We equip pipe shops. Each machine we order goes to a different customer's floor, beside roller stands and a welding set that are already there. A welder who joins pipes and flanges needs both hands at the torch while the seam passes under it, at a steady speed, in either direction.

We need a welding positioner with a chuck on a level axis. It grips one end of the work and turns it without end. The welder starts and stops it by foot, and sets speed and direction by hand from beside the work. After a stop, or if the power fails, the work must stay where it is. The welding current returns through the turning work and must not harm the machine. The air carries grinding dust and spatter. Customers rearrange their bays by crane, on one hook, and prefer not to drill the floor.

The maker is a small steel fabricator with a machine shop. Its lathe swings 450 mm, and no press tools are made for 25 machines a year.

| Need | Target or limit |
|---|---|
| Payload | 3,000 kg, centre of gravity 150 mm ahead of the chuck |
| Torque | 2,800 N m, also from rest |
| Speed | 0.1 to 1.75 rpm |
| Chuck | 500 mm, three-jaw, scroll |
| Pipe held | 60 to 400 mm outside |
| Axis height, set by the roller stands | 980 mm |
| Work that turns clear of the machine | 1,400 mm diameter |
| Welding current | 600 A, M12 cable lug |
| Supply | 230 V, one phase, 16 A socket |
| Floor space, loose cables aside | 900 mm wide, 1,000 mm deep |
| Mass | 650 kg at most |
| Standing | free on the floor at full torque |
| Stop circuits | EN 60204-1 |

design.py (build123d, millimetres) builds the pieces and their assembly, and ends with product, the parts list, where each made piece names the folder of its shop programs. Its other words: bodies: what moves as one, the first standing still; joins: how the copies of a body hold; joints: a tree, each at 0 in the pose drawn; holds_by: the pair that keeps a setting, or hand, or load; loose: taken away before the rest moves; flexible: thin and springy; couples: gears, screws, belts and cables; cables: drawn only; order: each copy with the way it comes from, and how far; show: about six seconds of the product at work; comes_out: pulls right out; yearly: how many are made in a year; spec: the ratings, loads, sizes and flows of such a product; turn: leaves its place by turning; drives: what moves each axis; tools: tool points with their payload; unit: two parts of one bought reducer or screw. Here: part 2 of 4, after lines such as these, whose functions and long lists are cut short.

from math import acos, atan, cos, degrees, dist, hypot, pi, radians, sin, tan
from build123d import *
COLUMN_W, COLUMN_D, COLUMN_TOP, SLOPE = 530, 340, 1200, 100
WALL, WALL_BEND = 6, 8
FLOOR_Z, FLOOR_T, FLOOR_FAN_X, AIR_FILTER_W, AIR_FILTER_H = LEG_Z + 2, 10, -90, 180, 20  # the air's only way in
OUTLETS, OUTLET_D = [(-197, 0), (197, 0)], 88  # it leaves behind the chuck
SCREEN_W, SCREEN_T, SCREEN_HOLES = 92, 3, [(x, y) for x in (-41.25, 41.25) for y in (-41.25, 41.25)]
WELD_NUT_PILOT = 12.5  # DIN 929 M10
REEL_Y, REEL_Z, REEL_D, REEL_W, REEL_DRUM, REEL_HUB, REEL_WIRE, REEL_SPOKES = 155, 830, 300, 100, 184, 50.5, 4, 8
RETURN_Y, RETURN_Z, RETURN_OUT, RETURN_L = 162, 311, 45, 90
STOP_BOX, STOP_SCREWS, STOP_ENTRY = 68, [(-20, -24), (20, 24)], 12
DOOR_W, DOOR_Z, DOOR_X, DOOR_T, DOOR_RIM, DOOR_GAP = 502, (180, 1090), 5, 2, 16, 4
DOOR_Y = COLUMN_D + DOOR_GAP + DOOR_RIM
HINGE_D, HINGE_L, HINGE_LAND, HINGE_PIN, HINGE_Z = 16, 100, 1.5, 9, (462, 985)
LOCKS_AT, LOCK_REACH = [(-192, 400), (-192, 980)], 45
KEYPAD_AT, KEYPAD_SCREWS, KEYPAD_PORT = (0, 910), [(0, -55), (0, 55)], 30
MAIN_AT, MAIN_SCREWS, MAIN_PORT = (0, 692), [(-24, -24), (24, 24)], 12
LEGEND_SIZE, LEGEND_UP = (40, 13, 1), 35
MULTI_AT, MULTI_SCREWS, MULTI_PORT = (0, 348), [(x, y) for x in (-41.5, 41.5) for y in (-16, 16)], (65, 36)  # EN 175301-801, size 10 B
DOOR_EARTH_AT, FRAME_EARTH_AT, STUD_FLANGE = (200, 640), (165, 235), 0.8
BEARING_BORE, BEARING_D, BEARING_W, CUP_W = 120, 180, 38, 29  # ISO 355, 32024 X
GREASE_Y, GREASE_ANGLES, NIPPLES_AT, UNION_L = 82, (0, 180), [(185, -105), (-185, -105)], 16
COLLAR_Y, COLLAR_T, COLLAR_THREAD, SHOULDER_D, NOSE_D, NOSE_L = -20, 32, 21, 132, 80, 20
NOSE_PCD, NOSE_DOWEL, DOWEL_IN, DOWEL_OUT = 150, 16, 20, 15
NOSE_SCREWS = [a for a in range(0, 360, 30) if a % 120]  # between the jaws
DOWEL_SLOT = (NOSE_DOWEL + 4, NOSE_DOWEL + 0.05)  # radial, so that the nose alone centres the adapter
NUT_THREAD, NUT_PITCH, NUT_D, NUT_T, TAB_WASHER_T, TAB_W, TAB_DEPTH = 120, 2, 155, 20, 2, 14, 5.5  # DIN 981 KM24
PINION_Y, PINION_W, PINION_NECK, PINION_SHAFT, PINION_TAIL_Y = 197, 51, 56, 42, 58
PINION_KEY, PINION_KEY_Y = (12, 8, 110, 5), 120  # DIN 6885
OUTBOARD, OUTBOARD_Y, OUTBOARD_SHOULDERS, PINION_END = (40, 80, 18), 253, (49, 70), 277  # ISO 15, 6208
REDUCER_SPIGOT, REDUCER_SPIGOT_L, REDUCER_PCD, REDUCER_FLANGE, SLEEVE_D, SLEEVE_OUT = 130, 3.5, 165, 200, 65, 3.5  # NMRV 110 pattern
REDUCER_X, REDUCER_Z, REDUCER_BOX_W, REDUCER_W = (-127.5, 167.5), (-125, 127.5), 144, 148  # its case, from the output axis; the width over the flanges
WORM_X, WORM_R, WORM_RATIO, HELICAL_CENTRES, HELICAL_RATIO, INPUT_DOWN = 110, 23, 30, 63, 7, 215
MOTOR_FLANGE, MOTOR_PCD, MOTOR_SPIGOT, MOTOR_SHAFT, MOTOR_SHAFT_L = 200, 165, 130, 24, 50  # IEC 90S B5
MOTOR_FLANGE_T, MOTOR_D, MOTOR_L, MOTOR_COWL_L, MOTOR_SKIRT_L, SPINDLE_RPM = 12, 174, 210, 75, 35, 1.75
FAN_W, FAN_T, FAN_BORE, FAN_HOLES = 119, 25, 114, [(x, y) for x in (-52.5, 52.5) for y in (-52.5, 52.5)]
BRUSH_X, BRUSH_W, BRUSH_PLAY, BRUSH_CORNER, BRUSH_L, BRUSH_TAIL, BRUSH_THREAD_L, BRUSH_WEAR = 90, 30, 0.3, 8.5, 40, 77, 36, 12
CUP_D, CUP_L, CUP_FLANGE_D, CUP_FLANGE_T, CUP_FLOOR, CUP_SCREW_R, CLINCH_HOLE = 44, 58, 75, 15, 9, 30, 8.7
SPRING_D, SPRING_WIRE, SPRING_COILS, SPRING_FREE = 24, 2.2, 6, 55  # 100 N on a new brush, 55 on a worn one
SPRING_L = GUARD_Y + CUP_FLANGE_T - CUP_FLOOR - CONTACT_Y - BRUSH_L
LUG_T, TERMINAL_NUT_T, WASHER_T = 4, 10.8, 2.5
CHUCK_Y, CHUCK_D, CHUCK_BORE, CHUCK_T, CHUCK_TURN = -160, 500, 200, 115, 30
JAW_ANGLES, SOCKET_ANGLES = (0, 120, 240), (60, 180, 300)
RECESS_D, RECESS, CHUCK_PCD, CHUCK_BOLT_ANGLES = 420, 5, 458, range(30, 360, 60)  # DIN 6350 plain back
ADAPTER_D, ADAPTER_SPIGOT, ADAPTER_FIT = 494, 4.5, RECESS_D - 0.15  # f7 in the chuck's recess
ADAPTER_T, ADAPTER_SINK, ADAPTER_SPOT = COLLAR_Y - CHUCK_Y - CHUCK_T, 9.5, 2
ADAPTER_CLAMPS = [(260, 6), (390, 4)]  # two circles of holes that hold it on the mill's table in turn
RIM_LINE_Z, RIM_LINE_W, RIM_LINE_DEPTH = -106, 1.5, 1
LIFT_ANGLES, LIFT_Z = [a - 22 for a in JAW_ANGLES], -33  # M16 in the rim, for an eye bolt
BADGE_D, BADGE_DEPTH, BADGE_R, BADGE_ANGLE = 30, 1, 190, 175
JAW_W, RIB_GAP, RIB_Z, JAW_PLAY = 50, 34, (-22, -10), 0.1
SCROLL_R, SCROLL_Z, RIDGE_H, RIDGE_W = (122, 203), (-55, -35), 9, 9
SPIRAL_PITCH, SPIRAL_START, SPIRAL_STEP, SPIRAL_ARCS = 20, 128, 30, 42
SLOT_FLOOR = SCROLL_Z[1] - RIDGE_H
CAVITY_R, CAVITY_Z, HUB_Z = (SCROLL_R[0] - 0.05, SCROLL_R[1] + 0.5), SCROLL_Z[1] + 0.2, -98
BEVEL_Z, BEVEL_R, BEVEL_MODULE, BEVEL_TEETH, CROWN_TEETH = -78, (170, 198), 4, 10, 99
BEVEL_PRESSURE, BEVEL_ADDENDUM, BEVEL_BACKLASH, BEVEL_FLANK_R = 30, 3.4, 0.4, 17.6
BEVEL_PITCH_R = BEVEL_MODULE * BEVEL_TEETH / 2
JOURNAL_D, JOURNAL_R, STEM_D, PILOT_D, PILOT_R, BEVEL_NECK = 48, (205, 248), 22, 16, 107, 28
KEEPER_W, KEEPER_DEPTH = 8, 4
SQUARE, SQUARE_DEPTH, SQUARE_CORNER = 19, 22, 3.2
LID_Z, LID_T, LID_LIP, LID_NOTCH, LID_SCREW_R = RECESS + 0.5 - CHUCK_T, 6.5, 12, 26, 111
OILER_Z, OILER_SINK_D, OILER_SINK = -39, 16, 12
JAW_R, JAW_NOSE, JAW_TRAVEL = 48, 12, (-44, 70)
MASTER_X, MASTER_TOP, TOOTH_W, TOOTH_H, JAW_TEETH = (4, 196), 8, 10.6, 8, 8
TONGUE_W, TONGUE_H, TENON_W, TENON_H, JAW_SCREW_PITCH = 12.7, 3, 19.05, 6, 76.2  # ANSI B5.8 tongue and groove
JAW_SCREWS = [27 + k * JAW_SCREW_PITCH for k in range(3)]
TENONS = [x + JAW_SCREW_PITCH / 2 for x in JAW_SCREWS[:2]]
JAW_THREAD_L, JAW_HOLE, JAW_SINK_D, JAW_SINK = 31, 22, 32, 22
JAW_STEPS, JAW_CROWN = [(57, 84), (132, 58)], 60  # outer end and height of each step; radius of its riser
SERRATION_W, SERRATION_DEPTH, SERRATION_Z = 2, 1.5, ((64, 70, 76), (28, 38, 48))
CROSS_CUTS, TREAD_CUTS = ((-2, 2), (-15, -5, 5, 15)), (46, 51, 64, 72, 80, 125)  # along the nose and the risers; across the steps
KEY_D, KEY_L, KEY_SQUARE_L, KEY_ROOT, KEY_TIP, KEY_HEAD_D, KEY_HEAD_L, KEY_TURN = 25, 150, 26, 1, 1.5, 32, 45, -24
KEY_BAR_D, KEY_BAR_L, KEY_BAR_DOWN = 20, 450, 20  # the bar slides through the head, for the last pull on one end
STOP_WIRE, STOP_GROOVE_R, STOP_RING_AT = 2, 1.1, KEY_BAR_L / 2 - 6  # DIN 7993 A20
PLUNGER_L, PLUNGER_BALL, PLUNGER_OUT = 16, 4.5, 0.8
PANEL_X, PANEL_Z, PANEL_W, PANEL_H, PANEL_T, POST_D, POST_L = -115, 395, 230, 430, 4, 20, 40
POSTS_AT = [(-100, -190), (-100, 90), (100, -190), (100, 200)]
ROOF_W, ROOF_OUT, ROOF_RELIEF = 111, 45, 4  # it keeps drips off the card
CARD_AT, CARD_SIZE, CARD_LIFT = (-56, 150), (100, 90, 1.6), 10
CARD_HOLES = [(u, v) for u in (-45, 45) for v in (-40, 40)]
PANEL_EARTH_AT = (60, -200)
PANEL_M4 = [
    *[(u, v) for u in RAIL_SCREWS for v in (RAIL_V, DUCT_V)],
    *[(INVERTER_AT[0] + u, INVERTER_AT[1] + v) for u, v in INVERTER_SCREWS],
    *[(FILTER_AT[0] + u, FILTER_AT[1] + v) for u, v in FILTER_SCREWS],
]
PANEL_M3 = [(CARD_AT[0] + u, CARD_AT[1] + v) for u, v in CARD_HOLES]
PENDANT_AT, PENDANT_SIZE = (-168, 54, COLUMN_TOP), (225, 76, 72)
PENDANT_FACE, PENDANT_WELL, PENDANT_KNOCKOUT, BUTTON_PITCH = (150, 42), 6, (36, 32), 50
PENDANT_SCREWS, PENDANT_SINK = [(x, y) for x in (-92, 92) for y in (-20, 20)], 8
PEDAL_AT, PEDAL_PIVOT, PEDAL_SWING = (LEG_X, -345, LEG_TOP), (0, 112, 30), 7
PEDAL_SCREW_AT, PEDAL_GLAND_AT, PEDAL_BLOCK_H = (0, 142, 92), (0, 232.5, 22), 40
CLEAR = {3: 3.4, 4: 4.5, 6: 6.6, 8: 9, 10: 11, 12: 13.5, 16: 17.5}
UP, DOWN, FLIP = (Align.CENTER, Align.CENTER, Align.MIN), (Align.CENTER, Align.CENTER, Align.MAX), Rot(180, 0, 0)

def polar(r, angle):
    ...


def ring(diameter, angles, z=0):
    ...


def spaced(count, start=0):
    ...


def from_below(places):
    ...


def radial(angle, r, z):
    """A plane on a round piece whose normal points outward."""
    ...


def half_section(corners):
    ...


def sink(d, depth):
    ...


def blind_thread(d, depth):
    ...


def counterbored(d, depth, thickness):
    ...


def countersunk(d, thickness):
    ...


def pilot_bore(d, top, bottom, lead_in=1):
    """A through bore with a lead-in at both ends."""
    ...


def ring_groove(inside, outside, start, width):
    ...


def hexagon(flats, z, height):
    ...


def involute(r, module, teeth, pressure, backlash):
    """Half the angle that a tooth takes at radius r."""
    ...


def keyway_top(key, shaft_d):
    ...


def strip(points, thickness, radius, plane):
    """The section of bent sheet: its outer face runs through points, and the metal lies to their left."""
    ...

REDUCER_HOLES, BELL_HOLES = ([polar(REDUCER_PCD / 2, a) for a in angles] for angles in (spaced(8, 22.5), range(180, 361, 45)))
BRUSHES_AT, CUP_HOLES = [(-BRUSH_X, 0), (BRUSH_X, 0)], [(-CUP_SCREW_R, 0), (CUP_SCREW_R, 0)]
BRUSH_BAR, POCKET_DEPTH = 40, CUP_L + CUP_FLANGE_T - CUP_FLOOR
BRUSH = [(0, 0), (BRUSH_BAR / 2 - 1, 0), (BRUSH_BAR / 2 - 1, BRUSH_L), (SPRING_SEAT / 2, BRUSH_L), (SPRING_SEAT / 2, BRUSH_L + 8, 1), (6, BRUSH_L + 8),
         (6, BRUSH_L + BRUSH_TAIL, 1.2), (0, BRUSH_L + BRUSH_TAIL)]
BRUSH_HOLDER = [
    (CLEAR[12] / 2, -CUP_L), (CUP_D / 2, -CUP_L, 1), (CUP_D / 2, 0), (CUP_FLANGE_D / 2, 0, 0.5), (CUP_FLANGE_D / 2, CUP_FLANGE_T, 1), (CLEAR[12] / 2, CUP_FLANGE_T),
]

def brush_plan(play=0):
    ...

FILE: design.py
def make_brush():
    """Square, so that it stays still while its nuts are tightened."""
    with BuildPart() as brush:
        revolve(half_section(BRUSH), Axis.Z)
        extrude(brush_plan(), BRUSH_L + BRUSH_TAIL, mode=Mode.INTERSECT)
    return brush.part


def make_brush_holder():
    with BuildPart() as holder:
        revolve(half_section(BRUSH_HOLDER), Axis.Z)
        with BuildSketch(Plane.XY.offset(-CUP_L)):
            add(brush_plan(BRUSH_PLAY))
        extrude(amount=POCKET_DEPTH, mode=Mode.SUBTRACT)
        with Locations([(*p, CUP_FLANGE_T) for p in CUP_HOLES]):
            sink(CLEAR[6], CUP_FLANGE_T)
    return holder.part


def make_brush_spring():
    with BuildPart() as spring:
        Cylinder(SPRING_D / 2, SPRING_L, align=UP)
        Hole(SPRING_D / 2 - SPRING_WIRE)
    return spring.part


# ---- Chuck
ADAPTER_FACE = ADAPTER_T + ADAPTER_SPIGOT
ADAPTER = [
    (NOSE_D / 2, 0, 1), (ADAPTER_D / 2, 0, 1), (ADAPTER_D / 2, ADAPTER_T, 1), (ADAPTER_FIT / 2, ADAPTER_T),
    (ADAPTER_FIT / 2, ADAPTER_FACE, 0.5), (NOSE_D / 2, ADAPTER_FACE, 1),
]
CHUCK = [
    (CHUCK_BORE / 2, 0, 1.5), (CHUCK_BORE / 2, HUB_Z), (CAVITY_R[1], HUB_Z), (CAVITY_R[1], RECESS - CHUCK_T), (RECESS_D / 2, RECESS - CHUCK_T),
    (RECESS_D / 2, -CHUCK_T, 0.5), (CHUCK_D / 2, -CHUCK_T, 1.5), (CHUCK_D / 2, 0, 2),
]
CHUCK_THREAD, LID_THREAD, LIFT_THREAD = 26, 16, 30


def dowel_slot():
    with BuildSketch() as slot:
        with Locations((NOSE_PCD / 2, 0)):
            SlotOverall(*DOWEL_SLOT)
    return slot.sketch


def make_adapter_plate():
    with BuildPart() as plate:
        revolve(half_section(ADAPTER), Axis.Z)
        extrude(dowel_slot(), ADAPTER_FACE, mode=Mode.SUBTRACT)
        chamfer(plate.faces().sort_by(Axis.Z)[0].inner_wires().sort_by(Axis.X)[-1].edges(), 1)
        with Locations(ring(NOSE_PCD, NOSE_SCREWS, ADAPTER_FACE)):
            counterbored(16, ADAPTER_SPOT, ADAPTER_FACE)
        with Locations(from_below(ring(CHUCK_PCD, CHUCK_BOLT_ANGLES))):  # no head stands out to catch a finger at the wall
            counterbored(16, ADAPTER_SINK, ADAPTER_FACE)
        for d, count in ADAPTER_CLAMPS:
            with Locations(ring(d, spaced(count), ADAPTER_FACE)):
                sink(CLEAR[6], ADAPTER_FACE)
    return plate.part


def make_chuck_body():
    with BuildPart() as body:
        revolve(half_section(CHUCK), Axis.Z)
        ring_groove(CHUCK_D - 2 * RIM_LINE_DEPTH, CHUCK_D + 1, RIM_LINE_Z, RIM_LINE_W)
        with BuildSketch(Plane.XY.offset(CAVITY_Z)):  # the scroll's room
            Circle(CAVITY_R[1])
            Circle(CAVITY_R[0], mode=Mode.SUBTRACT)
        extrude(amount=HUB_Z - CAVITY_Z, mode=Mode.SUBTRACT)
        for angle in JAW_ANGLES:
            with BuildSketch(Plane.YZ.rotated((0, 0, angle))):
                Rectangle(JAW_W, -SLOT_FLOOR, align=(Align.CENTER, Align.MAX))
                with Locations([(s * JAW_W / 2, sum(RIB_Z) / 2) for s in (-1, 1)]):  # guide ribs
                    Rectangle(JAW_W - RIB_GAP, RIB_Z[1] - RIB_Z[0], mode=Mode.SUBTRACT)
            extrude(amount=CHUCK_D, mode=Mode.SUBTRACT)
        for angle in SOCKET_ANGLES:
            with Locations(radial(angle, CHUCK_D / 2, BEVEL_Z)):
                sink(JOURNAL_D, CHUCK_D / 2 - BEVEL_R[1])
                sink(PILOT_D, CHUCK_D / 2 - PILOT_R + 2)
        with Locations(radial(SOCKET_ANGLES[2], CHUCK_D / 2, OILER_Z)):
            sink(OILER_SINK_D, OILER_SINK)
            sink(8, OILER_SINK + 10)
            sink(7, CHUCK_D / 2 - BEVEL_R[1])
        with Locations([radial(a, CHUCK_D / 2, LIFT_Z) for a in LIFT_ANGLES]):
            blind_thread(16, LIFT_THREAD)
        with Locations((*polar(BADGE_R, BADGE_ANGLE), 0)):
            sink(BADGE_D, BADGE_DEPTH)
        with Locations(from_below(ring(CHUCK_PCD, CHUCK_BOLT_ANGLES, -CHUCK_T))):
            blind_thread(16, CHUCK_THREAD)
        with Locations(from_below(ring(CHUCK_PCD, SOCKET_ANGLES, -CHUCK_T))):
            sink(10, CHUCK_T + BEVEL_Z)
        with Locations(from_below(ring(2 * LID_SCREW_R, JAW_ANGLES, HUB_Z))):
            blind_thread(8, LID_THREAD)
    return body.part


def spiral_arc(k, side=0):
    """Centre, radius and start angle of an arc of the scroll's twelve-centre spiral, side mm outside the ridge's middle."""
    rise = SPIRAL_PITCH * SPIRAL_STEP / 360
    centre = polar(rise / 2 / sin(radians(SPIRAL_STEP / 2)), (k + 0.5) * SPIRAL_STEP + 90)
    return centre, SPIRAL_START + (k + 0.5) * rise + side, k * SPIRAL_STEP


def bevel_line(r, height):
    """z at radius r of the cone that lies height above the pinions' axes at the teeth's large end."""
    return BEVEL_Z + height * r / BEVEL_R[1]


CROWN_TIP = BEVEL_PITCH_R - BEVEL_ADDENDUM
CROWN_ROOT = BEVEL_PITCH_R + pi * BEVEL_MODULE / 4 / tan(radians(BEVEL_PRESSURE))
SCROLL = [
    (SCROLL_R[0], SLOT_FLOOR), (SCROLL_R[0], SCROLL_Z[0], 0.5), (BEVEL_R[0], SCROLL_Z[0]), *[(r, bevel_line(r, CROWN_TIP)) for r in (BEVEL_R[0], SCROLL_R[1])], (SCROLL_R[1], SLOT_FLOOR),
]


def make_scroll():
    """A spiral ridge in front and bevel teeth behind"""
    with BuildPart() as gap:
        for r in (BEVEL_R[0] - 2, SCROLL_R[1] + 2):
            with BuildSketch(Plane.YZ.offset(r)):
                root, mouth = bevel_line(r, CROWN_ROOT), bevel_line(r, CROWN_TIP - 1)
                half = (root - mouth) * tan(radians(BEVEL_PRESSURE))
                Polygon((0, root), (-half, mouth), (half, mouth), align=None)
        loft(ruled=True)
    with BuildPart() as scroll:
        revolve(half_section(SCROLL), Axis.Z)
        with BuildSketch(Plane.XY.offset(SLOT_FLOOR)):
            with BuildLine():
                inner, outer = ([CenterArc(*spiral_arc(k, s * RIDGE_W / 2), SPIRAL_STEP) for k in range(SPIRAL_ARCS)] for s in (-1, 1))
                Line(inner[0] @ 0, outer[0] @ 0)
                Line(inner[-1] @ 1, outer[-1] @ 1)
            make_face()
        extrude(amount=RIDGE_H, dir=(0, 0, 1))
        with PolarLocations(0, CROWN_TEETH):
            add(gap.part, mode=Mode.SUBTRACT)
    return scroll.part


def bevel_flank(steps=6):
    """One flank of a pinion's gap that lies on +x, at the large end, from its round root to past the tip."""
    radii = [BEVEL_FLANK_R + (BEVEL_PITCH_R + BEVEL_ADDENDUM + 0.3 - BEVEL_FLANK_R) * k / steps for k in range(steps + 1)]
    return [polar(r, 180 / BEVEL_TEETH - involute(r, BEVEL_MODULE, BEVEL_TEETH, BEVEL_PRESSURE, BEVEL_BACKLASH)) for r in radii]


BEVEL_ROOT_R = 15.9
BEVEL_TIP = [(BEVEL_PITCH_R + BEVEL_ADDENDUM) * r / BEVEL_R[1] for r in BEVEL_R]
PILOT_FIT, JOURNAL_FIT, STEM_R = PILOT_D - 0.1, JOURNAL_D - 0.12, SCROLL_R[0] + 0.2
KEY_PINION_GROOVES = [(BEVEL_NECK, BEVEL_R[1], JOURNAL_R[0]), (JOURNAL_D - 2 * KEEPER_DEPTH, (CHUCK_PCD - KEEPER_W) / 2, (CHUCK_PCD + KEEPER_W) / 2)]
KEY_PINION = [
    (0, PILOT_R), (PILOT_FIT / 2, PILOT_R, 1), (PILOT_FIT / 2, STEM_R), (STEM_D / 2, STEM_R), (STEM_D / 2, BEVEL_R[0]),
    *zip(BEVEL_TIP, BEVEL_R), (JOURNAL_FIT / 2, JOURNAL_R[0]), (JOURNAL_FIT / 2, JOURNAL_R[1], 1), (0, JOURNAL_R[1]),
]


def make_key_pinion():
    """Along z from the chuck's axis, where its cones meet"""
    with BuildPart() as gap:
        for r in (BEVEL_R[0] - 1, BEVEL_R[1] + 1):
            size = r / BEVEL_R[1]
            with BuildSketch(Plane.XY.offset(r)):
                with BuildLine():
                    left, right = (Spline(*[(x * size, s * y * size) for x, y in bevel_flank()]) for s in (1, -1))
                    ThreePointArc(left @ 0, (BEVEL_ROOT_R * size, 0), right @ 0)
                    Polyline(left @ 1, (1.5 * BEVEL_PITCH_R * size, 0), right @ 1)
                make_face()
        loft(ruled=True)
    with BuildPart() as pinion:
        revolve(half_section(KEY_PINION), Axis.Z)
        for d, start, end in KEY_PINION_GROOVES:
            ring_groove(d, 2 * JOURNAL_D, start, end - start)
        with PolarLocations(0, BEVEL_TEETH):
            add(gap.part, mode=Mode.SUBTRACT)
        with BuildSketch(Plane.XY.offset(JOURNAL_R[1])):
            RectangleRounded(SQUARE + 0.2, SQUARE + 0.2, SQUARE_CORNER, rotation=KEY_TURN)
        extrude(amount=-SQUARE_DEPTH, mode=Mode.SUBTRACT)
        chamfer(pinion.faces().sort_by(Axis.Z)[-1].inner_wires()[0].edges(), 1)  # a lead-in for the key
    return pinion.part


LID_TOP, LID_NOTCH_Z = SCROLL_Z[0] - 0.1, BEVEL_Z - LID_NOTCH / 2
CHUCK_LID = [
    (CHUCK_BORE / 2, LID_Z, 0.5), (SCROLL_R[1], LID_Z, 0.5), (SCROLL_R[1], LID_Z + LID_T), (SCROLL_R[0] + LID_LIP, LID_Z + LID_T, 2), (SCROLL_R[0] + LID_LIP, LID_TOP, 0.5),
    (SCROLL_R[0], LID_TOP, 1), (SCROLL_R[0], HUB_Z), (CHUCK_BORE / 2, HUB_Z),
]


def make_chuck_cover():
    """Its lip keeps the scroll up against the jaws' teeth"""
    with BuildPart() as cover:
        revolve(half_section(CHUCK_LID), Axis.Z)
        with Locations((0, 0, LID_NOTCH_Z)):
            with PolarLocations(SCROLL_R[0], 3, SOCKET_ANGLES[0]):
                Box(4 * LID_LIP, LID_NOTCH, CHUCK_T, align=UP, mode=Mode.SUBTRACT)
        with Locations(from_below(ring(2 * LID_SCREW_R, JAW_ANGLES, LID_Z))):
            countersunk(8, HUB_Z - LID_Z)
    return cover.part


JAW_HALF = JAW_W / 2 - JAW_PLAY
TOOTH_ROOT, TENON_FLOOR, GROOVE_TOP = SCROLL_Z[1] + JAW_PLAY, MASTER_TOP - TENON_H - 0.5, MASTER_TOP + TONGUE_H + 0.5
TONGUE_FIT, TENON_FIT = TONGUE_W - 0.05, TENON_W - 0.05
TOOTH_RADII, TOOTH_SIDE = (SCROLL_R[1], SPIRAL_START - RIDGE_W / 2), SPIRAL_PITCH / (2 * pi)


def jaw_plan(start, end):
    """A jaw seen from the front, with its 120 degree nose."""
    shoulder = start + (JAW_HALF - JAW_NOSE / 2) * tan(radians(30))
    return [(start, -JAW_NOSE / 2), (shoulder, -JAW_HALF), (end, -JAW_HALF), (end, JAW_HALF), (shoulder, JAW_HALF), (start, JAW_NOSE / 2)]


def jaw_teeth(number):
    """Where the teeth of a master jaw lie: each jaw's are a third of the pitch further out."""
    first = SPIRAL_START - JAW_R - 2.5 * SPIRAL_PITCH + SPIRAL_PITCH * JAW_ANGLES[number - 1] / 360
    return [first + k * SPIRAL_PITCH for k in range(JAW_TEETH)]


def master_jaw(number):
    with BuildSketch() as tooth:  # hollow to the spiral's largest radius, crowned to its smallest
        with Locations((TOOTH_W / 2 - TOOTH_RADII[1], TOOTH_SIDE)):
            Circle(TOOTH_RADII[1])
        with Locations((-TOOTH_W / 2 - TOOTH_RADII[0], TOOTH_SIDE)):
            Circle(TOOTH_RADII[0], mode=Mode.SUBTRACT)
        Rectangle(SPIRAL_PITCH, 2 * JAW_HALF, mode=Mode.INTERSECT)
    with BuildPart() as jaw:
        with BuildSketch(Plane.XY.offset(TOOTH_ROOT)):
            Polygon(*jaw_plan(*MASTER_X), align=None)
        extrude(amount=MASTER_TOP + TONGUE_H - TOOTH_ROOT)
        with BuildSketch(Plane.XY.offset(TOOTH_ROOT)):
            with Locations([(x, 0) for x in jaw_teeth(number)]):
                add(tooth.sketch)
        extrude(amount=TOOTH_H, dir=(0, 0, -1))
        with BuildSketch(Plane.YZ):
            with Locations([(s * JAW_W / 2, sum(RIB_Z) / 2) for s in (-1, 1)]):  # grooves for the guide ribs
                Rectangle(JAW_W - RIB_GAP + 2 * JAW_PLAY, RIB_Z[1] - RIB_Z[0] + JAW_PLAY)
            with Locations([(s * (JAW_W + TONGUE_FIT) / 2, MASTER_TOP + TONGUE_H) for s in (-1, 1)]):  # leaves the tongue
                Rectangle(JAW_W, 2 * TONGUE_H)
        extrude(amount=MASTER_X[1], mode=Mode.SUBTRACT)
        with Locations([(x, 0, TENON_FLOOR) for x in TENONS]):
            Box(TENON_W, JAW_W, JAW_W, align=UP, mode=Mode.SUBTRACT)
        with Locations([(x, 0, MASTER_TOP) for x in JAW_SCREWS]):
            Cylinder(JAW_HOLE / 2, TONGUE_H, align=UP, mode=Mode.SUBTRACT)
            blind_thread(20, JAW_THREAD_L)
    return jaw.part


def make_first_master_jaw():
    return master_jaw(1)


def make_second_master_jaw():
    return master_jaw(2)


def make_third_master_jaw():
    return master_jaw(3)


def jaw_step_plan(end):
    with BuildSketch() as plan:
        Polygon(*jaw_plan(0, end), align=None)
        with BuildSketch(mode=Mode.INTERSECT):
            with Locations((end - JAW_CROWN, 0)):
                Circle(JAW_CROWN)
                Rectangle(2 * end, JAW_W, align=(Align.MAX, Align.CENTER))
    return plan.sketch


def make_top_jaw():
    with BuildPart() as jaw:
        for end, top in JAW_STEPS:
            with BuildSketch(Plane.XY.offset(MASTER_TOP)):
                add(jaw_step_plan(end))
            extrude(amount=top - MASTER_TOP, dir=(0, 0, 1))
        for (end, top), heights in zip(JAW_STEPS, SERRATION_Z):  # serrations on the risers and the nose
            with BuildSketch(*[Plane.XY.offset(z) for z in heights]):
                with Locations((end, 0)):
                    Rectangle(JAW_CROWN / 2, JAW_W)
                with Locations((end - JAW_CROWN, 0)):
                    Circle(JAW_CROWN - SERRATION_DEPTH, mode=Mode.SUBTRACT)
                Rectangle(2 * SERRATION_DEPTH, JAW_W)
            extrude(amount=SERRATION_W, dir=(0, 0, 1), mode=Mode.SUBTRACT)
        with Locations([(0, y, MASTER_TOP) for y in CROSS_CUTS[0]]):  # cross cuts make teeth of them, which bite against turning
            Box(2 * SERRATION_DEPTH, SERRATION_DEPTH, JAW_STEPS[0][1], align=UP, mode=Mode.SUBTRACT)
        for (end, top), foot in zip(JAW_STEPS, (JAW_STEPS[1][1], MASTER_TOP)):
            with Locations([(end - y**2 / (2 * JAW_CROWN), y, foot) for y in CROSS_CUTS[1]]):
                Box(2 * SERRATION_DEPTH, SERRATION_W, top, align=UP, mode=Mode.SUBTRACT)
        with Locations([(x, 0, next(top for end, top in JAW_STEPS if x < end)) for x in TREAD_CUTS]):
            Box(SERRATION_W, JAW_W, SERRATION_DEPTH, align=DOWN, mode=Mode.SUBTRACT)
        with Locations((TENONS[0], 0, MASTER_TOP)):
            Box(TENON_FIT, 2 * JAW_HALF, TENON_H, align=DOWN)
        with Locations((0, 0, GROOVE_TOP)):
            Box(2 * MASTER_X[1], TONGUE_W, JAW_W, align=DOWN, mode=Mode.SUBTRACT)
        for x, (_, top) in zip(JAW_SCREWS, JAW_STEPS):
            with Locations((x, 0, top)):
                sink(JAW_HOLE, top - MASTER_TOP)
                sink(JAW_SINK_D, JAW_SINK)
    return jaw.part


KEY_SHANK = [(0, 0), (KEY_D / 2, 0), (KEY_D / 2, KEY_L - KEY_HEAD_L - KEY_HEAD_D + KEY_D), (KEY_HEAD_D / 2, KEY_L - KEY_HEAD_L), (KEY_HEAD_D / 2, KEY_L, 2), (0, KEY_L)]
KEY_BAR = [(0, -KEY_BAR_L / 2), (KEY_BAR_D / 2, -KEY_BAR_L / 2, 2), (KEY_BAR_D / 2, KEY_BAR_L / 2, 2), (0, KEY_BAR_L / 2)]
KEY_BAR_HOLE, KEY_BAR_SLIDE = KEY_BAR_D + 0.25, STOP_RING_AT - (KEY_HEAD_D + STOP_WIRE) / 2


def key_square():
    with BuildSketch() as square:
        RectangleRounded(SQUARE, SQUARE, SQUARE_CORNER + 0.3)
    return square.sketch


def make_key_shank():
    with BuildPart() as shank:
        revolve(half_section(KEY_SHANK), Axis.Z)
        with BuildSketch():
            Circle(KEY_D)
            add(key_square(), mode=Mode.SUBTRACT)
        extrude(amount=KEY_SQUARE_L, mode=Mode.SUBTRACT)
        fillet(shank.faces().filter_by(Plane.XY).sort_by(Axis.Z)[1].inner_wires()[0].edges(), KEY_ROOT)
        chamfer(shank.edges().group_by(Axis.Z)[0], KEY_TIP)
        with Locations(Plane.XZ.offset(-KEY_HEAD_D / 2) * Pos(0, KEY_L - KEY_BAR_DOWN)):
            Hole(KEY_BAR_HOLE / 2)
        with Locations((0, 0, KEY_L)):  # for the ball plunger that drags on the bar
            sink(8, KEY_BAR_DOWN)
    return shank.part


def make_key_handle():
    with BuildPart() as bar:
        revolve(half_section(KEY_BAR), Axis.Z)
        with Locations((0, 0, -STOP_RING_AT), (0, 0, STOP_RING_AT)):
            Torus((KEY_BAR_D - STOP_WIRE) / 2 + STOP_GROOVE_R, STOP_GROOVE_R, mode=Mode.SUBTRACT)
    return bar.part


# ---- Electrical panel
def make_electrical_panel():
    left, top = -PANEL_W / 2, PANEL_H / 2
    with BuildPart() as panel:
        with BuildSketch():
            RectangleRounded(PANEL_W, PANEL_H, 5)
            with Locations((left, top)):
                Rectangle(ROOF_W + ROOF_RELIEF, 2 * PANEL_T, align=(Align.MIN, Align.MAX), mode=Mode.SUBTRACT)
            with Locations(*POSTS_AT, PANEL_EARTH_AT):
                Circle(CLEAR[6] / 2, mode=Mode.SUBTRACT)
        extrude(amount=-PANEL_T)
        extrude(strip([(top - 3 * PANEL_T, -PANEL_T), (top, -PANEL_T), (top, ROOF_OUT)], PANEL_T, PANEL_T, Plane.YZ.offset(left)), ROOF_W, dir=(1, 0, 0))
        with Locations(PANEL_M4):
            sink(4, PANEL_T)
        with Locations(PANEL_M3):
            sink(3, PANEL_T)
    return panel.part

def make_relay_card():
    with BuildPart() as card:
        with BuildSketch():
            Rectangle(*CARD_SIZE[:2])
            with Locations(CARD_HOLES):
                Circle(3.2 / 2, mode=Mode.SUBTRACT)
        extrude(amount=CARD_SIZE[2])
    return card.part


# ---- Standard parts
def screw_shank(d, length):
    revolve(half_section([(0, -length), (d / 2, -length, min(0.6, 0.12 * d)), (d / 2, 0), (0, 0)]), Axis.Z)


def hex_socket(flats, top, depth):
    with BuildSketch(Plane.XY.offset(top)) as socket:
        RegularPolygon(flats / 2, 6, major_radius=False)
    return extrude(socket.sketch, -depth, mode=Mode.PRIVATE)


def make_cap_screw(d, length):
    head, key = {3: (5.5, 2.5), 4: (7, 3), 6: (10, 5), 8: (13, 6), 10: (16, 8), 12: (18, 10), 16: (24, 14), 20: (30, 17)}[d]
    with BuildPart() as screw:
        screw_shank(d, length)
        revolve(half_section([(0, 0), (head / 2, 0), (head / 2, d, d / 10), (0, d)]), Axis.Z)
        add(hex_socket(key, d, 0.55 * d), mode=Mode.SUBTRACT)
    return screw.part


def make_low_head_screw():
    with BuildPart() as screw:
        screw_shank(16, 35)
        revolve(half_section([(0, 0), (12, 0), (12, 9, 1), (0, 9)]), Axis.Z)
        add(hex_socket(12, 9, 5.5), mode=Mode.SUBTRACT)
    return screw.part


def make_set_screw(d):
    with BuildPart() as screw:
        screw_shank(d, 10)
        add(hex_socket(d / 2, 0, 4), mode=Mode.SUBTRACT)
    return screw.part


def make_ball_plunger():
    """With its ball, which is pushed half in; z = 0 is the ball's tip."""
    with BuildPart() as plunger:
        revolve(half_section([(0, PLUNGER_OUT), (4, PLUNGER_OUT, 0.6), (4, PLUNGER_OUT + PLUNGER_L, 0.6), (0, PLUNGER_OUT + PLUNGER_L)]), Axis.Z)
        Sphere(PLUNGER_BALL / 2, align=UP)
        with Locations((0, 0, PLUNGER_OUT + PLUNGER_L)):
            Box(8, 1.2, 1.5, align=DOWN, mode=Mode.SUBTRACT)
    return plunger.part


def make_snap_ring():
    with BuildPart() as snap:
        Torus(KEY_BAR_D / 2, STOP_WIRE / 2, major_angle=337, align=None)
    return snap.part


def make_pan_screw(d, length):
    head = 0.77 * d
    with BuildPart() as screw:
        screw_shank(d, length)
        Cylinder(d, head, align=UP)
        fillet(screw.edges().group_by(Axis.Z)[-1], 0.4 * d)
        with Locations((0, 0, head)):
            with PolarLocations(0, 2, 0, 180):
                Box(d, d / 5, head / 2, align=DOWN, mode=Mode.SUBTRACT)
    return screw.part


def make_wing_nut():
    with BuildPart() as nut:
        Cone(12, 9.6, 15.6, align=UP)
        with BuildSketch(Plane.XZ) as wing:
            Polygon((8, 3), (30, 18), (30, 31.2), (17, 31.2), (8, 15.6), align=None)
            fillet(wing.vertices().filter_by(lambda v: v.X > 10), 6)
            mirror(about=Plane.YZ)
        extrude(amount=2.4, both=True)
        Hole(12 / 2)
    return nut.part


def make_return_stud():
    with BuildPart() as stud:
        revolve(half_section([(0, -RETURN_L), (6, -RETURN_L, 1), (6, 0, 1), (0, 0)]), Axis.Z)
    return stud.part


def make_hex_bolt(d, length):
    flats, height = {6: (10, 4), 10: (16, 6.4), 12: (18, 7.5)}[d]
    with BuildPart() as bolt:
        screw_shank(d, length)
        add(hexagon(flats, 0, height))
    return bolt.part


def make_countersunk_screw(d, length):
    with BuildPart() as screw:
        screw_shank(d, length)
        Cone(d / 2, 1.12 * d, 0.62 * d, align=DOWN)
        add(hex_socket(d / 2 + 1, 0, 0.44 * d), mode=Mode.SUBTRACT)
    return screw.part


def make_dog_point_screw():
    with BuildPart() as screw:
        screw_shank(10, 11)
        Cylinder(3.5, 16, align=DOWN)
        add(hex_socket(5, 0, 6), mode=Mode.SUBTRACT)
    return screw.part


def make_weld_stud():
    with BuildPart() as stud:
        revolve(half_section([(0, -STUD_FLANGE), (3.75, -STUD_FLANGE), (3.75, 0), (3, 0), (3, 12, 0.6), (0, 12)]), Axis.Z)
    return stud.part


def make_nut(d, flats, height):
    with BuildPart() as nut:
        add(hexagon(flats, 0, height))
        Hole(d / 2)
    return nut.part


def make_weld_nut():
    with BuildPart() as nut:
        add(hexagon(17, 0, 8))
        Cylinder(WELD_NUT_PILOT / 2 - 0.1, 1.1, align=DOWN)
        Hole(10 / 2)
    return nut.part


def make_clinch_nut():
    with BuildPart() as nut:
        Cylinder(5.5, 4, align=UP)
        Cylinder(CLINCH_HOLE / 2, 0.9, align=DOWN)
        Hole(6 / 2)
    return nut.part


def make_sleeve(bore, outside, length):
    with BuildPart() as sleeve:
        Cylinder(outside / 2, length, align=UP)
        Hole(bore / 2)
    return sleeve.part


def make_dowel(d, length):
    with BuildPart() as dowel:
        revolve(half_section([(0, 0), (d / 2, 0, d / 10), (d / 2, length, d / 10), (0, length)]), Axis.Z)
    return dowel.part


def make_circlip(clip, side):
    """As it sits in the groove of a shaft (1) or a bore (-1), without its lugs"""
    groove, _, thickness, breadth = clip
    with BuildPart() as circlip:
        with BuildSketch():
            Circle(groove / 2 + breadth * (side > 0))
            Circle(groove / 2 - breadth * (side < 0), mode=Mode.SUBTRACT)
            Rectangle(groove / 7, groove, align=(Align.CENTER, Align.MAX), mode=Mode.SUBTRACT)
        extrude(amount=thickness)
    return circlip.part


def ball_race(inside, outside, ball, mode):
    bore, od, width = OUTBOARD
    with BuildPart() as race:
        revolve(half_section([(inside / 2, 0, 1), (outside / 2, 0, 1), (outside / 2, width, 1), (inside / 2, width, 1)]), Axis.Z)
        with Locations((0, 0, width / 2)):
            Torus((bore + od) / 4, ball / 2, mode=mode)
    return race.part


def make_outboard_inner_ring():
    return ball_race(OUTBOARD[0], 53, 12.1, Mode.SUBTRACT)


def make_outboard_outer_ring():
    """With its balls and seals"""
    return ball_race(53.1, OUTBOARD[1], 12, Mode.ADD)


def make_parallel_key(key):
    with BuildPart() as bar:
        with BuildSketch():
            SlotOverall(key[2], key[0])
        extrude(amount=key[1])
    return bar.part


def make_bearing_cup():
    """The cup's back lies on z = 0, the cone's back on z = BEARING_W."""
    with BuildPart() as cup:
        revolve(half_section([(77.5, 0), (BEARING_D / 2, 0, 2), (BEARING_D / 2, CUP_W, 0.8), (86.5, CUP_W)]), Axis.Z)
    return cup.part


def make_bearing_cone():
    bore = BEARING_BORE / 2
    with BuildPart() as cone:
        revolve(half_section([(bore, 0, 0.8), (67, 0), (65, 4), (71.5, 30), (75, 30), (75, BEARING_W), (bore, BEARING_W, 2.5)]), Axis.Z)
        with Locations([Rot(0, 0, a) * Pos(71.2, 0, 6) * Rot(0, 15, 0) for a in spaced(24)]):
            Cone(7.65, 8.6, 26, align=UP)  # rollers
    return cone.part


def make_shaft_seal(size):
    shaft, outside, width = size[0] / 2, size[1] / 2, size[2]
    with BuildPart() as seal:
        revolve(half_section([(shaft + 2, 0), (outside, 0, 0.5), (outside, width, 0.5), (outside - 3, width), (outside - 3, 3), (shaft + 4, 3), (shaft + 4, width - 2), (shaft + 1.5, width - 2), (shaft, width - 4), (shaft + 2, 4)]), Axis.Z)
    return seal.part


def make_slotted_nut():
    with BuildPart() as nut:
        revolve(half_section([(NUT_THREAD / 2, 0), (NUT_D / 2, 0, 4), (NUT_D / 2, NUT_T, 1), (NUT_THREAD / 2, NUT_T)]), Axis.Z)
        with PolarLocations(NUT_D / 2, 4):
            Box(12, TAB_W, NUT_T, align=UP, mode=Mode.SUBTRACT)
    return nut.part


def make_tab_washer():
    with BuildPart() as washer:
        with BuildSketch():
            Circle(69)
            with PolarLocations(NUT_D / 2 - 3, 19):
                Rectangle(14, TAB_W - 1)
            Circle(NUT_THREAD / 2 + 0.2, mode=Mode.SUBTRACT)
            with Locations((NUT_THREAD / 2, 0)):
                Rectangle(2 * TAB_DEPTH - 1, TAB_W - 0.5)
        extrude(amount=TAB_WASHER_T)
        with Locations((NUT_D / 2 - 3, 0, 0)):  # the tab that is bent into the nut's slot
            Box(TAB_WASHER_T, TAB_W - 1, 9, align=UP)
    return washer.part


def make_grease_nipple():
    with BuildPart() as nipple:
        screw_shank(8, 5.5)
        add(hexagon(9, 0, 3))
        revolve(half_section([(0, 3), (2.45, 3), (2.45, 5.8), (3.25, 6.8), (3.25, 7.9), (1.6, 10.5), (0, 10.5)]), Axis.Z)
    return nipple.part


def make_grease_union():
    with BuildPart() as union:
        screw_shank(8, 5.5)
        add(hexagon(12, 0, UNION_L))
        Hole(1.5)
    return union.part


def make_eye_bolt():
    with BuildPart() as bolt:
        screw_shank(16, 27)
        revolve(half_section([(0, 0), (17.5, 0), (17.5, 5.4), (4, 12), (0, 12)]), Axis.Z)
        with Locations(Location((0, 0, 31.7), (90, 0, 0))):
            Torus(24.5, 6.8)
    return bolt.part


def make_wire_basket():
    r = REEL_WIRE / 2
    with BuildPart() as basket:
        with BuildSketch(Plane.XZ):
            with Locations([(x, z) for x in (REEL_HUB / 2 + r, REEL_D / 2 - r) for z in (r, REEL_W - r)]):
                RegularPolygon(r, 8, major_radius=False, rotation=22.5)
        revolve(axis=Axis.Z)
        with Locations((0, 0, r), (0, 0, REEL_W - r)):
            with PolarLocations(REEL_HUB / 2 + r, REEL_SPOKES, 10):
                Cylinder(r - 0.4, (REEL_D - REEL_HUB) / 2 - REEL_WIRE, rotation=(0, 90, 0), align=UP)
        with Locations((0, 0, r + 0.3)):
            with PolarLocations(REEL_DRUM / 2, REEL_SPOKES, 10):
                Cylinder(r - 0.6, REEL_W - REEL_WIRE - 0.6, align=UP)
    return basket.part


def hinge_knuckle(length, land_angle):
    with BuildPart() as knuckle:
        with BuildSketch():
            Circle(HINGE_D / 2)
            with Locations(Rot(0, 0, land_angle)):
                Rectangle(HINGE_D / 2 + HINGE_LAND, 4, align=(Align.MIN, Align.CENTER))  # weld land
            Circle(HINGE_PIN / 2 + 0.1, mode=Mode.SUBTRACT)
        extrude(amount=length)
    return knuckle.part


def make_frame_knuckle():
    return hinge_knuckle(-HINGE_L / 2, -90)


def make_door_knuckle():
    return hinge_knuckle(HINGE_L / 2 - 4, 0)


def make_hinge_pin():
    with BuildPart() as pin:
        revolve(half_section([(0, 5 - HINGE_L), (HINGE_PIN / 2, 5 - HINGE_L, 1), (HINGE_PIN / 2, 0), (HINGE_D / 2, 0), (HINGE_D / 2, 4, 3), (0, 4)]), Axis.Z)
    return pin.part


def make_door_seal():
    with BuildPart() as seal:
        with BuildSketch():
            with Locations((0, sum(DOOR_Z) / 2)):
                RectangleRounded(DOOR_W + 2, DOOR_Z[1] - DOOR_Z[0] + 2, 3)
                Rectangle(DOOR_W - 14, DOOR_Z[1] - DOOR_Z[0] - 14, mode=Mode.SUBTRACT)
        extrude(amount=DOOR_GAP + 2)
    return seal.part


LOCK_GRIP = DOOR_Y - COLUMN_D + WALL


def make_lock_housing():
    with BuildPart() as housing:
        revolve(half_section([(7, -18), (10, -18), (10, 0), (14, 0), (14, 5, 2), (7, 5)]), Axis.Z)
    return housing.part


def make_lock_cam():
    with BuildPart() as cam:
        with BuildSketch(Plane.XY.offset(-LOCK_GRIP)):
            with Locations((10 - (LOCK_REACH + 10) / 2, 0)):
                SlotOverall(LOCK_REACH + 10, 19)
        extrude(amount=-4)
        chamfer(cam.edges().group_by(Axis.Z)[-1], 6.5, 2.8, reference=cam.faces().sort_by(Axis.Z)[-1])  # the ramp that draws the door in
        with Locations((0, 0, -LOCK_GRIP)):
            Cylinder(6.9, LOCK_GRIP - 2, align=UP)
            Box(9, 3, LOCK_GRIP + 4, align=UP)  # double-bit insert
    return cam.part


# ---- Geared motor, bought assembled; the reducer's origin is on its output axis, in its mounting face
ALONG_Y, ALONG_X = (-90, 0, 0), (0, 90, 0)
WORM_AT, INPUT_AT = (WORM_X, -REDUCER_W / 2), (WORM_X, HELICAL_CENTRES - REDUCER_W / 2)
INPUT_R, HELICAL_Z, WORM_FOOT, REDUCER_THREAD = HELICAL_CENTRES / (1 + HELICAL_RATIO), 64 - INPUT_DOWN, 30 - INPUT_DOWN, 20
MOTOR_HOLES, CASE_RIM, CASE_POCKET = [polar(MOTOR_PCD / 2, a) for a in spaced(4, 45)], 14, 24


def make_reducer_case():
    (left, right), (low, high), side = REDUCER_X, REDUCER_Z, (REDUCER_W - REDUCER_BOX_W) / 2
    middle = ((left + right) / 2, (low + high) / 2)
    with BuildPart() as case:
        with BuildSketch(Plane.XZ.offset(side)):
            with Locations(middle):
                RectangleRounded(right - left, high - low, 14)
        extrude(amount=REDUCER_BOX_W)
        with BuildSketch(Plane.XZ.offset(side), Plane.XZ.offset(side + REDUCER_BOX_W - CASE_POCKET)):  # both sides lie back inside the feet's rim
            with Locations(middle):
                RectangleRounded(right - left - 2 * CASE_RIM, high - low - 2 * CASE_RIM, 8)
        extrude(amount=CASE_POCKET, mode=Mode.SUBTRACT)
        with Locations([(right, WORM_AT[1] + k * 18, middle[1]) for k in range(-2, 3)]):  # cooling ribs over the worm
            Box(2 * CASE_RIM, 12, high - low - 4 * CASE_RIM, mode=Mode.SUBTRACT)
        with Locations((0, -REDUCER_W / 2, 0)):
            Cylinder(REDUCER_FLANGE / 2, REDUCER_W, rotation=ALONG_Y)
            Cylinder(REDUCER_SPIGOT / 2 - 0.02, REDUCER_W + 2 * REDUCER_SPIGOT_L, rotation=ALONG_Y)
        with BuildSketch(Plane.XY.offset(-INPUT_DOWN)):  # helical stage
            SlotCenterPoint((WORM_X, (WORM_AT[1] + INPUT_AT[1]) / 2), INPUT_AT, 128)
        extrude(amount=INPUT_DOWN + low)
        with Locations((*INPUT_AT, -INPUT_DOWN)):
            Cylinder(MOTOR_FLANGE / 2, 16, align=UP)
            Cylinder(MOTOR_SPIGOT / 2, 5, align=UP, mode=Mode.SUBTRACT)
            Cylinder(20.1, 78, align=UP, mode=Mode.SUBTRACT)
            with Locations((0, 0, 30)):
                Cylinder(34.05, 15.1, mode=Mode.SUBTRACT)
            with Locations(MOTOR_HOLES):
                Cylinder(5, 16, align=UP, mode=Mode.SUBTRACT)
        with Locations((0, -REDUCER_W / 2, 0)):
            Cylinder(SLEEVE_D / 2 + 0.05, 2 * REDUCER_W, rotation=ALONG_Y, mode=Mode.SUBTRACT)
            Cylinder(72, REDUCER_W - 44, rotation=ALONG_Y, mode=Mode.SUBTRACT)
            Cylinder(99, 70, rotation=ALONG_Y, mode=Mode.SUBTRACT)
        with Locations((*WORM_AT, HELICAL_Z)):
            Cylinder(57, 30, mode=Mode.SUBTRACT)
        with Locations((*WORM_AT, WORM_FOOT)):
            Cylinder(17.55, 90.1 - WORM_FOOT, align=UP, mode=Mode.SUBTRACT)
        with Locations((*WORM_AT, 0)):
            Cylinder(32, 130, mode=Mode.SUBTRACT)
        with Locations([(x, 0, z) for x, z in REDUCER_HOLES]):
            Cylinder(5, REDUCER_THREAD, rotation=ALONG_Y, align=DOWN, mode=Mode.SUBTRACT)
    return case.part


def make_reducer_wheel():
    """The worm wheel on its hollow output shaft, along z from the mounting face."""
    with BuildPart() as wheel:
        with Locations((0, 0, -REDUCER_W / 2)):
            Cylinder(SLEEVE_D / 2, REDUCER_W + 2 * SLEEVE_OUT)
            Cylinder(WORM_X - WORM_R - 0.3, 40)
            Cylinder(48, REDUCER_W - 44.2)
            Box(keyway_top(PINION_KEY, PINION_SHAFT), PINION_KEY[0], 2 * REDUCER_W, align=(Align.MIN, Align.CENTER, Align.CENTER), mode=Mode.SUBTRACT)
        pilot_bore(PINION_SHAFT, SLEEVE_OUT, -REDUCER_W - SLEEVE_OUT)
    return wheel.part


def make_reducer_worm():
    with BuildPart() as worm:
        with Locations((0, 0, WORM_FOOT + 0.1)):
            Cylinder(17.5, 89.9 - WORM_FOOT, align=UP)
        Cylinder(WORM_R, 100)
        with Locations((0, 0, HELICAL_Z)):
            Cylinder(HELICAL_CENTRES - INPUT_R - 0.3, 22)
    return worm.part


def make_reducer_input():
    with BuildPart() as sleeve:
        with Locations((0, 0, 5)):
            Cylinder(20, 46, align=UP)
            Cylinder(INPUT_R, 72.9, align=UP)
        with Locations((0, 0, 30)):
            Cylinder(34, 15)  # its bearing
        Cylinder(MOTOR_SHAFT / 2, MOTOR_SHAFT_L, align=UP, mode=Mode.SUBTRACT)
        Box(15.3, 8, MOTOR_SHAFT_L, align=(Align.MIN, Align.CENTER, Align.MIN), mode=Mode.SUBTRACT)
    return sleeve.part


MOTOR_BOX_Z, ROTOR_Z, ROTOR_L = -125, -120, 90


def make_motor_housing():
    with BuildPart() as housing:
        Cylinder(MOTOR_FLANGE / 2, MOTOR_FLANGE_T, align=DOWN)
        Cylinder(MOTOR_SPIGOT / 2 - 0.02, 3.5, align=UP)
        Cylinder(62, 60, align=DOWN)
        with BuildSketch(Plane.XY.offset(-58)):
            Circle(MOTOR_D / 2 - 14)
            with PolarLocations(MOTOR_D / 2 - 10, 24):
                Rectangle(18, 3)
        extrude(amount=58 - MOTOR_L)
        with BuildSketch(Plane.XZ.offset(-70)):  # terminal box
            with Locations((0, MOTOR_BOX_Z)):
                RectangleRounded(98, 98, 8)
        extrude(amount=-62)
        with Locations([(-49, 110, MOTOR_BOX_Z + dz) for dz in (-22, 22)]):
            Cylinder(11, 20, rotation=ALONG_X, align=DOWN)
        with Locations(MOTOR_HOLES):
            sink(12, MOTOR_FLANGE_T)
        Hole(MOTOR_SHAFT / 2 + 0.55)
        with Locations((0, 0, ROTOR_Z)):
            Cylinder(41.3, ROTOR_L + 0.2, mode=Mode.SUBTRACT)
    return housing.part


def make_motor_rotor():
    with BuildPart() as rotor:
        Cylinder(MOTOR_SHAFT / 2, MOTOR_SHAFT_L, align=UP)
        Cylinder(MOTOR_SHAFT / 2 + 0.5, MOTOR_L + 30, align=DOWN)
        with Locations((0, 0, ROTOR_Z)):
            Cylinder(41, ROTOR_L)
        with Locations((MOTOR_SHAFT / 2, 0, MOTOR_SHAFT_L / 2)):
            Box(6, 8, 40)
        with Locations((0, 0, -MOTOR_L - 0.2)):  # brake disc
            Cylinder(48, 8, align=DOWN)
    return rotor.part


def make_motor_brake():
    with BuildPart() as brake:
        revolve(half_section([(50, 0), (65, 0), (65, -48, 2), (16, -48), (16, -8.4), (50, -8.4)]), Axis.Z)
    return brake.part


def make_motor_cowl():
    """Its steel skirt reaches past the fan."""
    r, end = MOTOR_D / 2, -MOTOR_COWL_L
    foot = end - MOTOR_SKIRT_L
    with BuildPart() as cowl:
        revolve(half_section([(r - 1, 25), (r + 0.5, 25), (r + 0.5, foot), (r - 1, foot), (r - 1, end), (FAN_BORE / 2, end), (FAN_BORE / 2, end + 1.5), (r - 1, end + 1.5)]), Axis.Z)
        with Locations(radial(180, r + 1, end - FAN_T / 2)):  # for the fan's lead
            sink(8, 4)
        with Locations([(*p, end) for p in FAN_HOLES]):
            Cylinder(4.5, 7, align=UP)
            Cylinder(2, 7, align=UP, mode=Mode.SUBTRACT)
    return cowl.part


def make_fan():
    with BuildPart() as fan:
        with BuildSketch():
            RectangleRounded(FAN_W, FAN_W, 7)
            Circle(FAN_BORE / 2, mode=Mode.SUBTRACT)
            with Locations(FAN_HOLES):
                Circle(CLEAR[4] / 2, mode=Mode.SUBTRACT)
            Circle(22)
        extrude(amount=-FAN_T)
        with PolarLocations(0, 2, 45, 180):
            Box(FAN_W, 5, 3, align=DOWN)
        with Locations([Rot(0, 0, a) * Pos(37, 0, -14) * Rot(40, 0, 0) for a in spaced(7)]):
            Box(36, 24, 1.5)
    return fan.part


def make_air_filter_frame():
    """It hangs under the floor on the fan's screws, and its ribs keep the mat off the opening"""
    with BuildPart() as frame:
        with BuildSketch():
            RectangleRounded(AIR_FILTER_W, AIR_FILTER_W, 6)
        extrude(amount=3 - AIR_FILTER_H)
        with Locations((0, 0, -2)):
            Box(AIR_FILTER_W - 6, AIR_FILTER_W - 6, AIR_FILTER_H, align=DOWN, mode=Mode.SUBTRACT)
        sink(FAN_BORE, 2)
        with PolarLocations(0, 2, 0, 180):
            Box(AIR_FILTER_W - 2, 2, 9, align=DOWN)
        with Locations(FAN_HOLES):
            Cylinder(5, 9, align=DOWN)
            sink(4, 8)
    return frame.part


def make_air_filter_mat():
    with BuildPart() as mat:
        with Locations((0, 0, -9)):
            Box(AIR_FILTER_W - 6, AIR_FILTER_W - 6, AIR_FILTER_H - 12, align=DOWN)
    return mat.part


def make_air_filter_grille():
    """It snaps off for a change of the mat"""
    with BuildPart() as grille:
        with BuildSketch(Plane.XY.offset(-AIR_FILTER_H)):
            RectangleRounded(AIR_FILTER_W, AIR_FILTER_W, 6)
            with GridLocations(28, 28, 6, 6):
                Rectangle(25, 25, mode=Mode.SUBTRACT)
        extrude(amount=3)
    return grille.part


def make_outlet_screen():
    with BuildSketch() as gaps:
        with GridLocations(9, 9, 10, 10):
            Rectangle(8, 8)
        Circle(OUTLET_D / 2 - 1, mode=Mode.INTERSECT)
    with BuildPart() as screen:
        with BuildSketch():
            RectangleRounded(SCREEN_W, SCREEN_W, 5)
            add(gaps.sketch, mode=Mode.SUBTRACT)
            with Locations(SCREEN_HOLES):
                Circle(CLEAR[4] / 2, mode=Mode.SUBTRACT)
        extrude(amount=SCREEN_T)
    return screen.part


# ---- Controls and plugs; z = 0 is the face that they stand on
def make_stop_base():
    with BuildPart() as base:
        with BuildSketch():
            RectangleRounded(STOP_BOX, STOP_BOX, 5)
        extrude(amount=22)
        offset(amount=-2.5, openings=base.faces().sort_by(Axis.Z)[-1])
        Hole(STOP_ENTRY / 2)
        with Locations(STOP_SCREWS):
            Hole(CLEAR[4] / 2)
    return base.part


def make_stop_lid():
    with BuildPart() as lid:
        with BuildSketch(Plane.XY.offset(22)):
            RectangleRounded(STOP_BOX, STOP_BOX, 5)
        extrude(amount=31)
        fillet(lid.edges().group_by(Axis.Z)[-1], 3)
        with Locations((0, 0, 22)):
            Box(STOP_BOX - 8, STOP_BOX - 8, 28, align=UP, mode=Mode.SUBTRACT)
            Box(30, 40, 29, align=UP)  # contact blocks
        with Locations((0, 0, 53)):
            Cylinder(15, 11, align=UP)
            with GridLocations(STOP_BOX - 14, STOP_BOX - 14, 2, 2):
                sink(6, 1.5)
    return lid.part


def make_mushroom(d, height):
    with BuildPart() as head:
        Cylinder(0.28 * d, height / 2, align=UP)
        with Locations((0, 0, height)):
            Cylinder(d / 2, 0.65 * height, align=DOWN)
        fillet(head.edges().group_by(Axis.Z)[-1], 0.25 * height)
    return head.part


def make_keypad():
    with BuildPart() as keypad:
        with BuildSketch() as plan:
            Rectangle(92, 172)
            Circle(85, mode=Mode.INTERSECT)
            fillet(plan.vertices(), 10)
        extrude(amount=20)
        fillet(keypad.edges().group_by(Axis.Z)[-1], 4)
        with Locations((0, 8, 20)):
            Box(56, 50, 1, align=DOWN, mode=Mode.SUBTRACT)
        with Locations((0, -42, 20)):
            with GridLocations(19, 15, 3, 2):
                Box(13, 9, 2)
        Cylinder(KEYPAD_PORT / 2 - 0.5, 14, align=DOWN)
        with Locations(KEYPAD_SCREWS):
            Cylinder(2, 10, align=UP, mode=Mode.SUBTRACT)
    return keypad.part


def make_keypad_display():
    with BuildPart() as display:
        with Locations((0, 8, 20)):
            Box(56, 50, 1, align=DOWN)
    return display.part


def make_operator_head(grip=0):
    """The head of a 22 mm lamp, button or selector."""
    with BuildPart() as head:
        revolve(half_section([(0, -18), (11, -18), (11, 0), (15, 0), (15, 8, 1.5), (12, 8), (12, 13, 2), (0, 13)]), Axis.Z)
        if grip:
            with BuildSketch(Plane.XY.offset(12)):
                SlotOverall(28, 8, rotation=60)
            extrude(amount=grip)
    return head.part


def make_legend_plate():
    with BuildPart() as plate:
        with BuildSketch():
            RectangleRounded(*LEGEND_SIZE[:2], 2)
        extrude(amount=LEGEND_SIZE[2])
    return plate.part


def make_operator_block():
    with BuildPart() as block:
        with Locations((0, 0, -DOOR_T)):
            Cylinder(14.5, 8, align=DOWN)
            with Locations((0, 0, -8)):
                Box(30, 40, 33, align=DOWN)
            sink(22, 18)
    return block.part


def make_main_switch_plate():
    with BuildPart() as plate:
        with BuildSketch():
            RectangleRounded(66, 66, 8)
        extrude(amount=6)
        revolve(half_section([(24, 6), (28, 6), (27, 30), (24, 30)]), Axis.Z)  # padlock collar
        Hole(4.1)
        with Locations(MAIN_SCREWS):
            Hole(CLEAR[4] / 2)
    return plate.part


def make_main_switch_knob():
    with BuildPart() as knob:
        with Locations((0, 0, 6)):
            Cylinder(23, 12, align=UP)
            Cylinder(4, 20, align=DOWN)
        with BuildSketch(Plane.XY.offset(18)):
            SlotOverall(44, 11, rotation=90)
        extrude(amount=16)
    return knob.part


def make_main_switch_body():
    with BuildPart() as body:
        with BuildSketch(Plane.XY.offset(-DOOR_T)):
            RectangleRounded(58, 58, 4)
        extrude(amount=-48)
        with Locations((0, 0, -DOOR_T)):
            sink(8, 13)
            with Locations(MAIN_SCREWS):
                sink(4, 12)
    return body.part


def make_multipole_base():
    with BuildPart() as base:
        with BuildSketch():
            RectangleRounded(94, 44, 5)
        extrude(amount=4)
        with BuildSketch():
            RectangleRounded(73, 43, 4)
        extrude(amount=28)
        with Locations((0, -24, 26), (0, 24, 26)):  # locking levers
            Box(60, 5, 26)
        Box(57, 34, 12, align=DOWN)  # the insert
        with Locations(MULTI_SCREWS):
            Hole(CLEAR[4] / 2)
    return base.part


def make_multipole_hood():
    with BuildPart() as hood:
        with BuildSketch(Plane.XY.offset(28)):
            RectangleRounded(73, 43, 4)
        extrude(amount=52)
        chamfer(hood.edges().group_by(Axis.Z)[-1], 3)
        with Locations(Plane((-36.5, 0, 58), z_dir=(-1, 0, 0))):
            add(hexagon(27, 0, 16))
    return hood.part


def make_pedal_socket():
    with BuildPart() as socket:
        revolve(half_section([(0, -22), (11, -22), (11, 0), (16, 0), (16, 5, 1), (12, 5), (12, 18, 1), (6.5, 18), (6.5, 0), (0, 0)]), Axis.Z)
    return socket.part


def make_pedal_plug():
    with BuildPart() as plug:
        revolve(half_section([(0, 4), (6.5, 4), (6.5, 18), (14, 18), (14, 34, 1), (11, 34), (11, 58), (8, 62), (6, 78), (0, 78)]), Axis.Z)
        with Locations((0, 0, 68)):  # the cable's clamp and its two screws
            Box(26, 9, 9)
            with GridLocations(20, 0, 2, 1):
                Cylinder(2.6, 14, rotation=ALONG_Y)
    return plug.part


def make_gland():
    with BuildPart() as gland:
        screw_shank(16, 9)
        add(hexagon(20, 0, 16))
        with Locations((0, 0, 16)):
            Cone(9.5, 6.5, 8, align=UP)
        Hole(4.6)
    return gland.part


def make_cable_lug():
    with BuildPart() as lug:
        with BuildSketch():
            with Locations((0, -6)):
                SlotOverall(36, 24, rotation=90)
            Circle(6.5, mode=Mode.SUBTRACT)
        extrude(amount=LUG_T)
        with Locations((0, -20, LUG_T / 2)):
            Cylinder(7, 26, rotation=(90, 0, 0), align=UP)
    return lug.part


def pendant_shell(z, height):
    with BuildSketch(Plane.XY.offset(z)) as plan:
        RectangleRounded(*PENDANT_SIZE[:2], 16)
    return extrude(plan.sketch, height, mode=Mode.PRIVATE)


PENDANT_SEAM, PENDANT_MIDDLE = (31, 9), 35
PENDANT_ENDS = [Plane((s * PENDANT_SIZE[0] / 2, 0, PENDANT_MIDDLE), x_dir=(0, 1, 0), z_dir=(s, 0, 0)) for s in (-1, 1)]


def pendant_knockout(start, depth):
    """The blind cable entry in the free end."""
    with BuildSketch(PENDANT_ENDS[0].offset(-start)) as entry:
        RectangleRounded(*PENDANT_KNOCKOUT, 8)
    return extrude(entry.sketch, -depth, mode=Mode.PRIVATE)


def make_pendant_back():
    with BuildPart() as back:
        add(pendant_shell(0, PENDANT_SEAM[0]))
        fillet(back.edges().group_by(Axis.Z)[0], 8)
        add(pendant_knockout(0, 8), mode=Mode.SUBTRACT)
        with Locations([(*p, PENDANT_SEAM[0]) for p in PENDANT_SCREWS]):
            sink(4, 15)
    return back.part


def make_pendant_gasket():
    """The rubber band between the halves, with the blind plug, and the cable's sleeve, collar and hanging ring."""
    with BuildPart() as band:
        add(pendant_shell(*PENDANT_SEAM))
        add(pendant_knockout(0, 8))
        add(pendant_knockout(0, 3), mode=Mode.SUBTRACT)
        with Locations(PENDANT_ENDS[1]):
            Cone(19, 9, 85, align=UP)
            for along, r in ((30, 17.5), (43, 16), (56, 14), (69, 12.5)):  # the sleeve's ribs
                with Locations((0, 0, along)):
                    Cylinder(r, 5)
            Cylinder(23, 20, align=UP)
            with GridLocations(46, 0, 2, 1):  # the collar's screws
                Cylinder(5, 24, align=UP)
            with Locations(Pos(0, 33, 15) * Rot(ALONG_X)):
                Torus(12, 1.8)
        with Locations([(*p, sum(PENDANT_SEAM)) for p in PENDANT_SCREWS]):
            sink(CLEAR[4], PENDANT_SEAM[1])
    return band.part


def make_pendant_front():
    with BuildPart() as front:
        add(pendant_shell(sum(PENDANT_SEAM), PENDANT_SIZE[2] - sum(PENDANT_SEAM)))
        fillet(front.edges().group_by(Axis.Z)[-1], 12)
        add(pendant_knockout(0, 8), mode=Mode.SUBTRACT)
        with BuildSketch(Plane.XY.offset(PENDANT_SIZE[2])):  # the buttons stand between raised cheeks
            RectangleRounded(*PENDANT_FACE, 4)
        extrude(amount=-PENDANT_WELL, mode=Mode.SUBTRACT)
        with Locations([(*p, PENDANT_SIZE[2]) for p in PENDANT_SCREWS]):
            sink(9, PENDANT_SINK)
            sink(CLEAR[4], PENDANT_SIZE[2])
    return front.part


def make_pendant_controls():
    """Face plate with the direction selector and the ten-turn speed knob."""
    with BuildPart() as controls:
        with BuildSketch():
            RectangleRounded(*PENDANT_FACE, 4)
        extrude(amount=2)
        with GridLocations(BUTTON_PITCH, 0, 3, 1):
            Cylinder(15, 10, align=UP)
        with Locations((-BUTTON_PITCH, 0, 10)):
            Cone(11, 9.5, 16, align=UP)
        with Locations((0, 0, 10)):
            Box(8, 27, 15, align=UP)
    return controls.part


def make_pendant_stop():
    with BuildPart() as button:
        Cylinder(15, 28, align=UP)
        fillet(button.edges().group_by(Axis.Z)[-1], 2.5)
    return button.part


def make_pedal_base():
    with BuildPart() as base:
        with BuildSketch():
            with Locations((0, 60)):
                RectangleRounded(118, 120, 10)
        extrude(amount=6)
        with BuildSketch():
            with Locations((0, 175)):
                RectangleRounded(72, 115, 8)
        extrude(amount=PEDAL_BLOCK_H)
        with Locations((*PEDAL_SCREW_AT[:2], PEDAL_BLOCK_H)):
            sink(6, 15)
        with Locations(Location(PEDAL_GLAND_AT, ALONG_Y)):
            sink(16, 10)
        with Locations((-40, *PEDAL_PIVOT[1:]), (40, *PEDAL_PIVOT[1:])):  # pivot cheeks
            with Locations((0, 0, -8)):
                Box(7.8, 16, 32)
        with Locations(PEDAL_PIVOT):
            Cylinder(3, 80, rotation=ALONG_X)
    return base.part
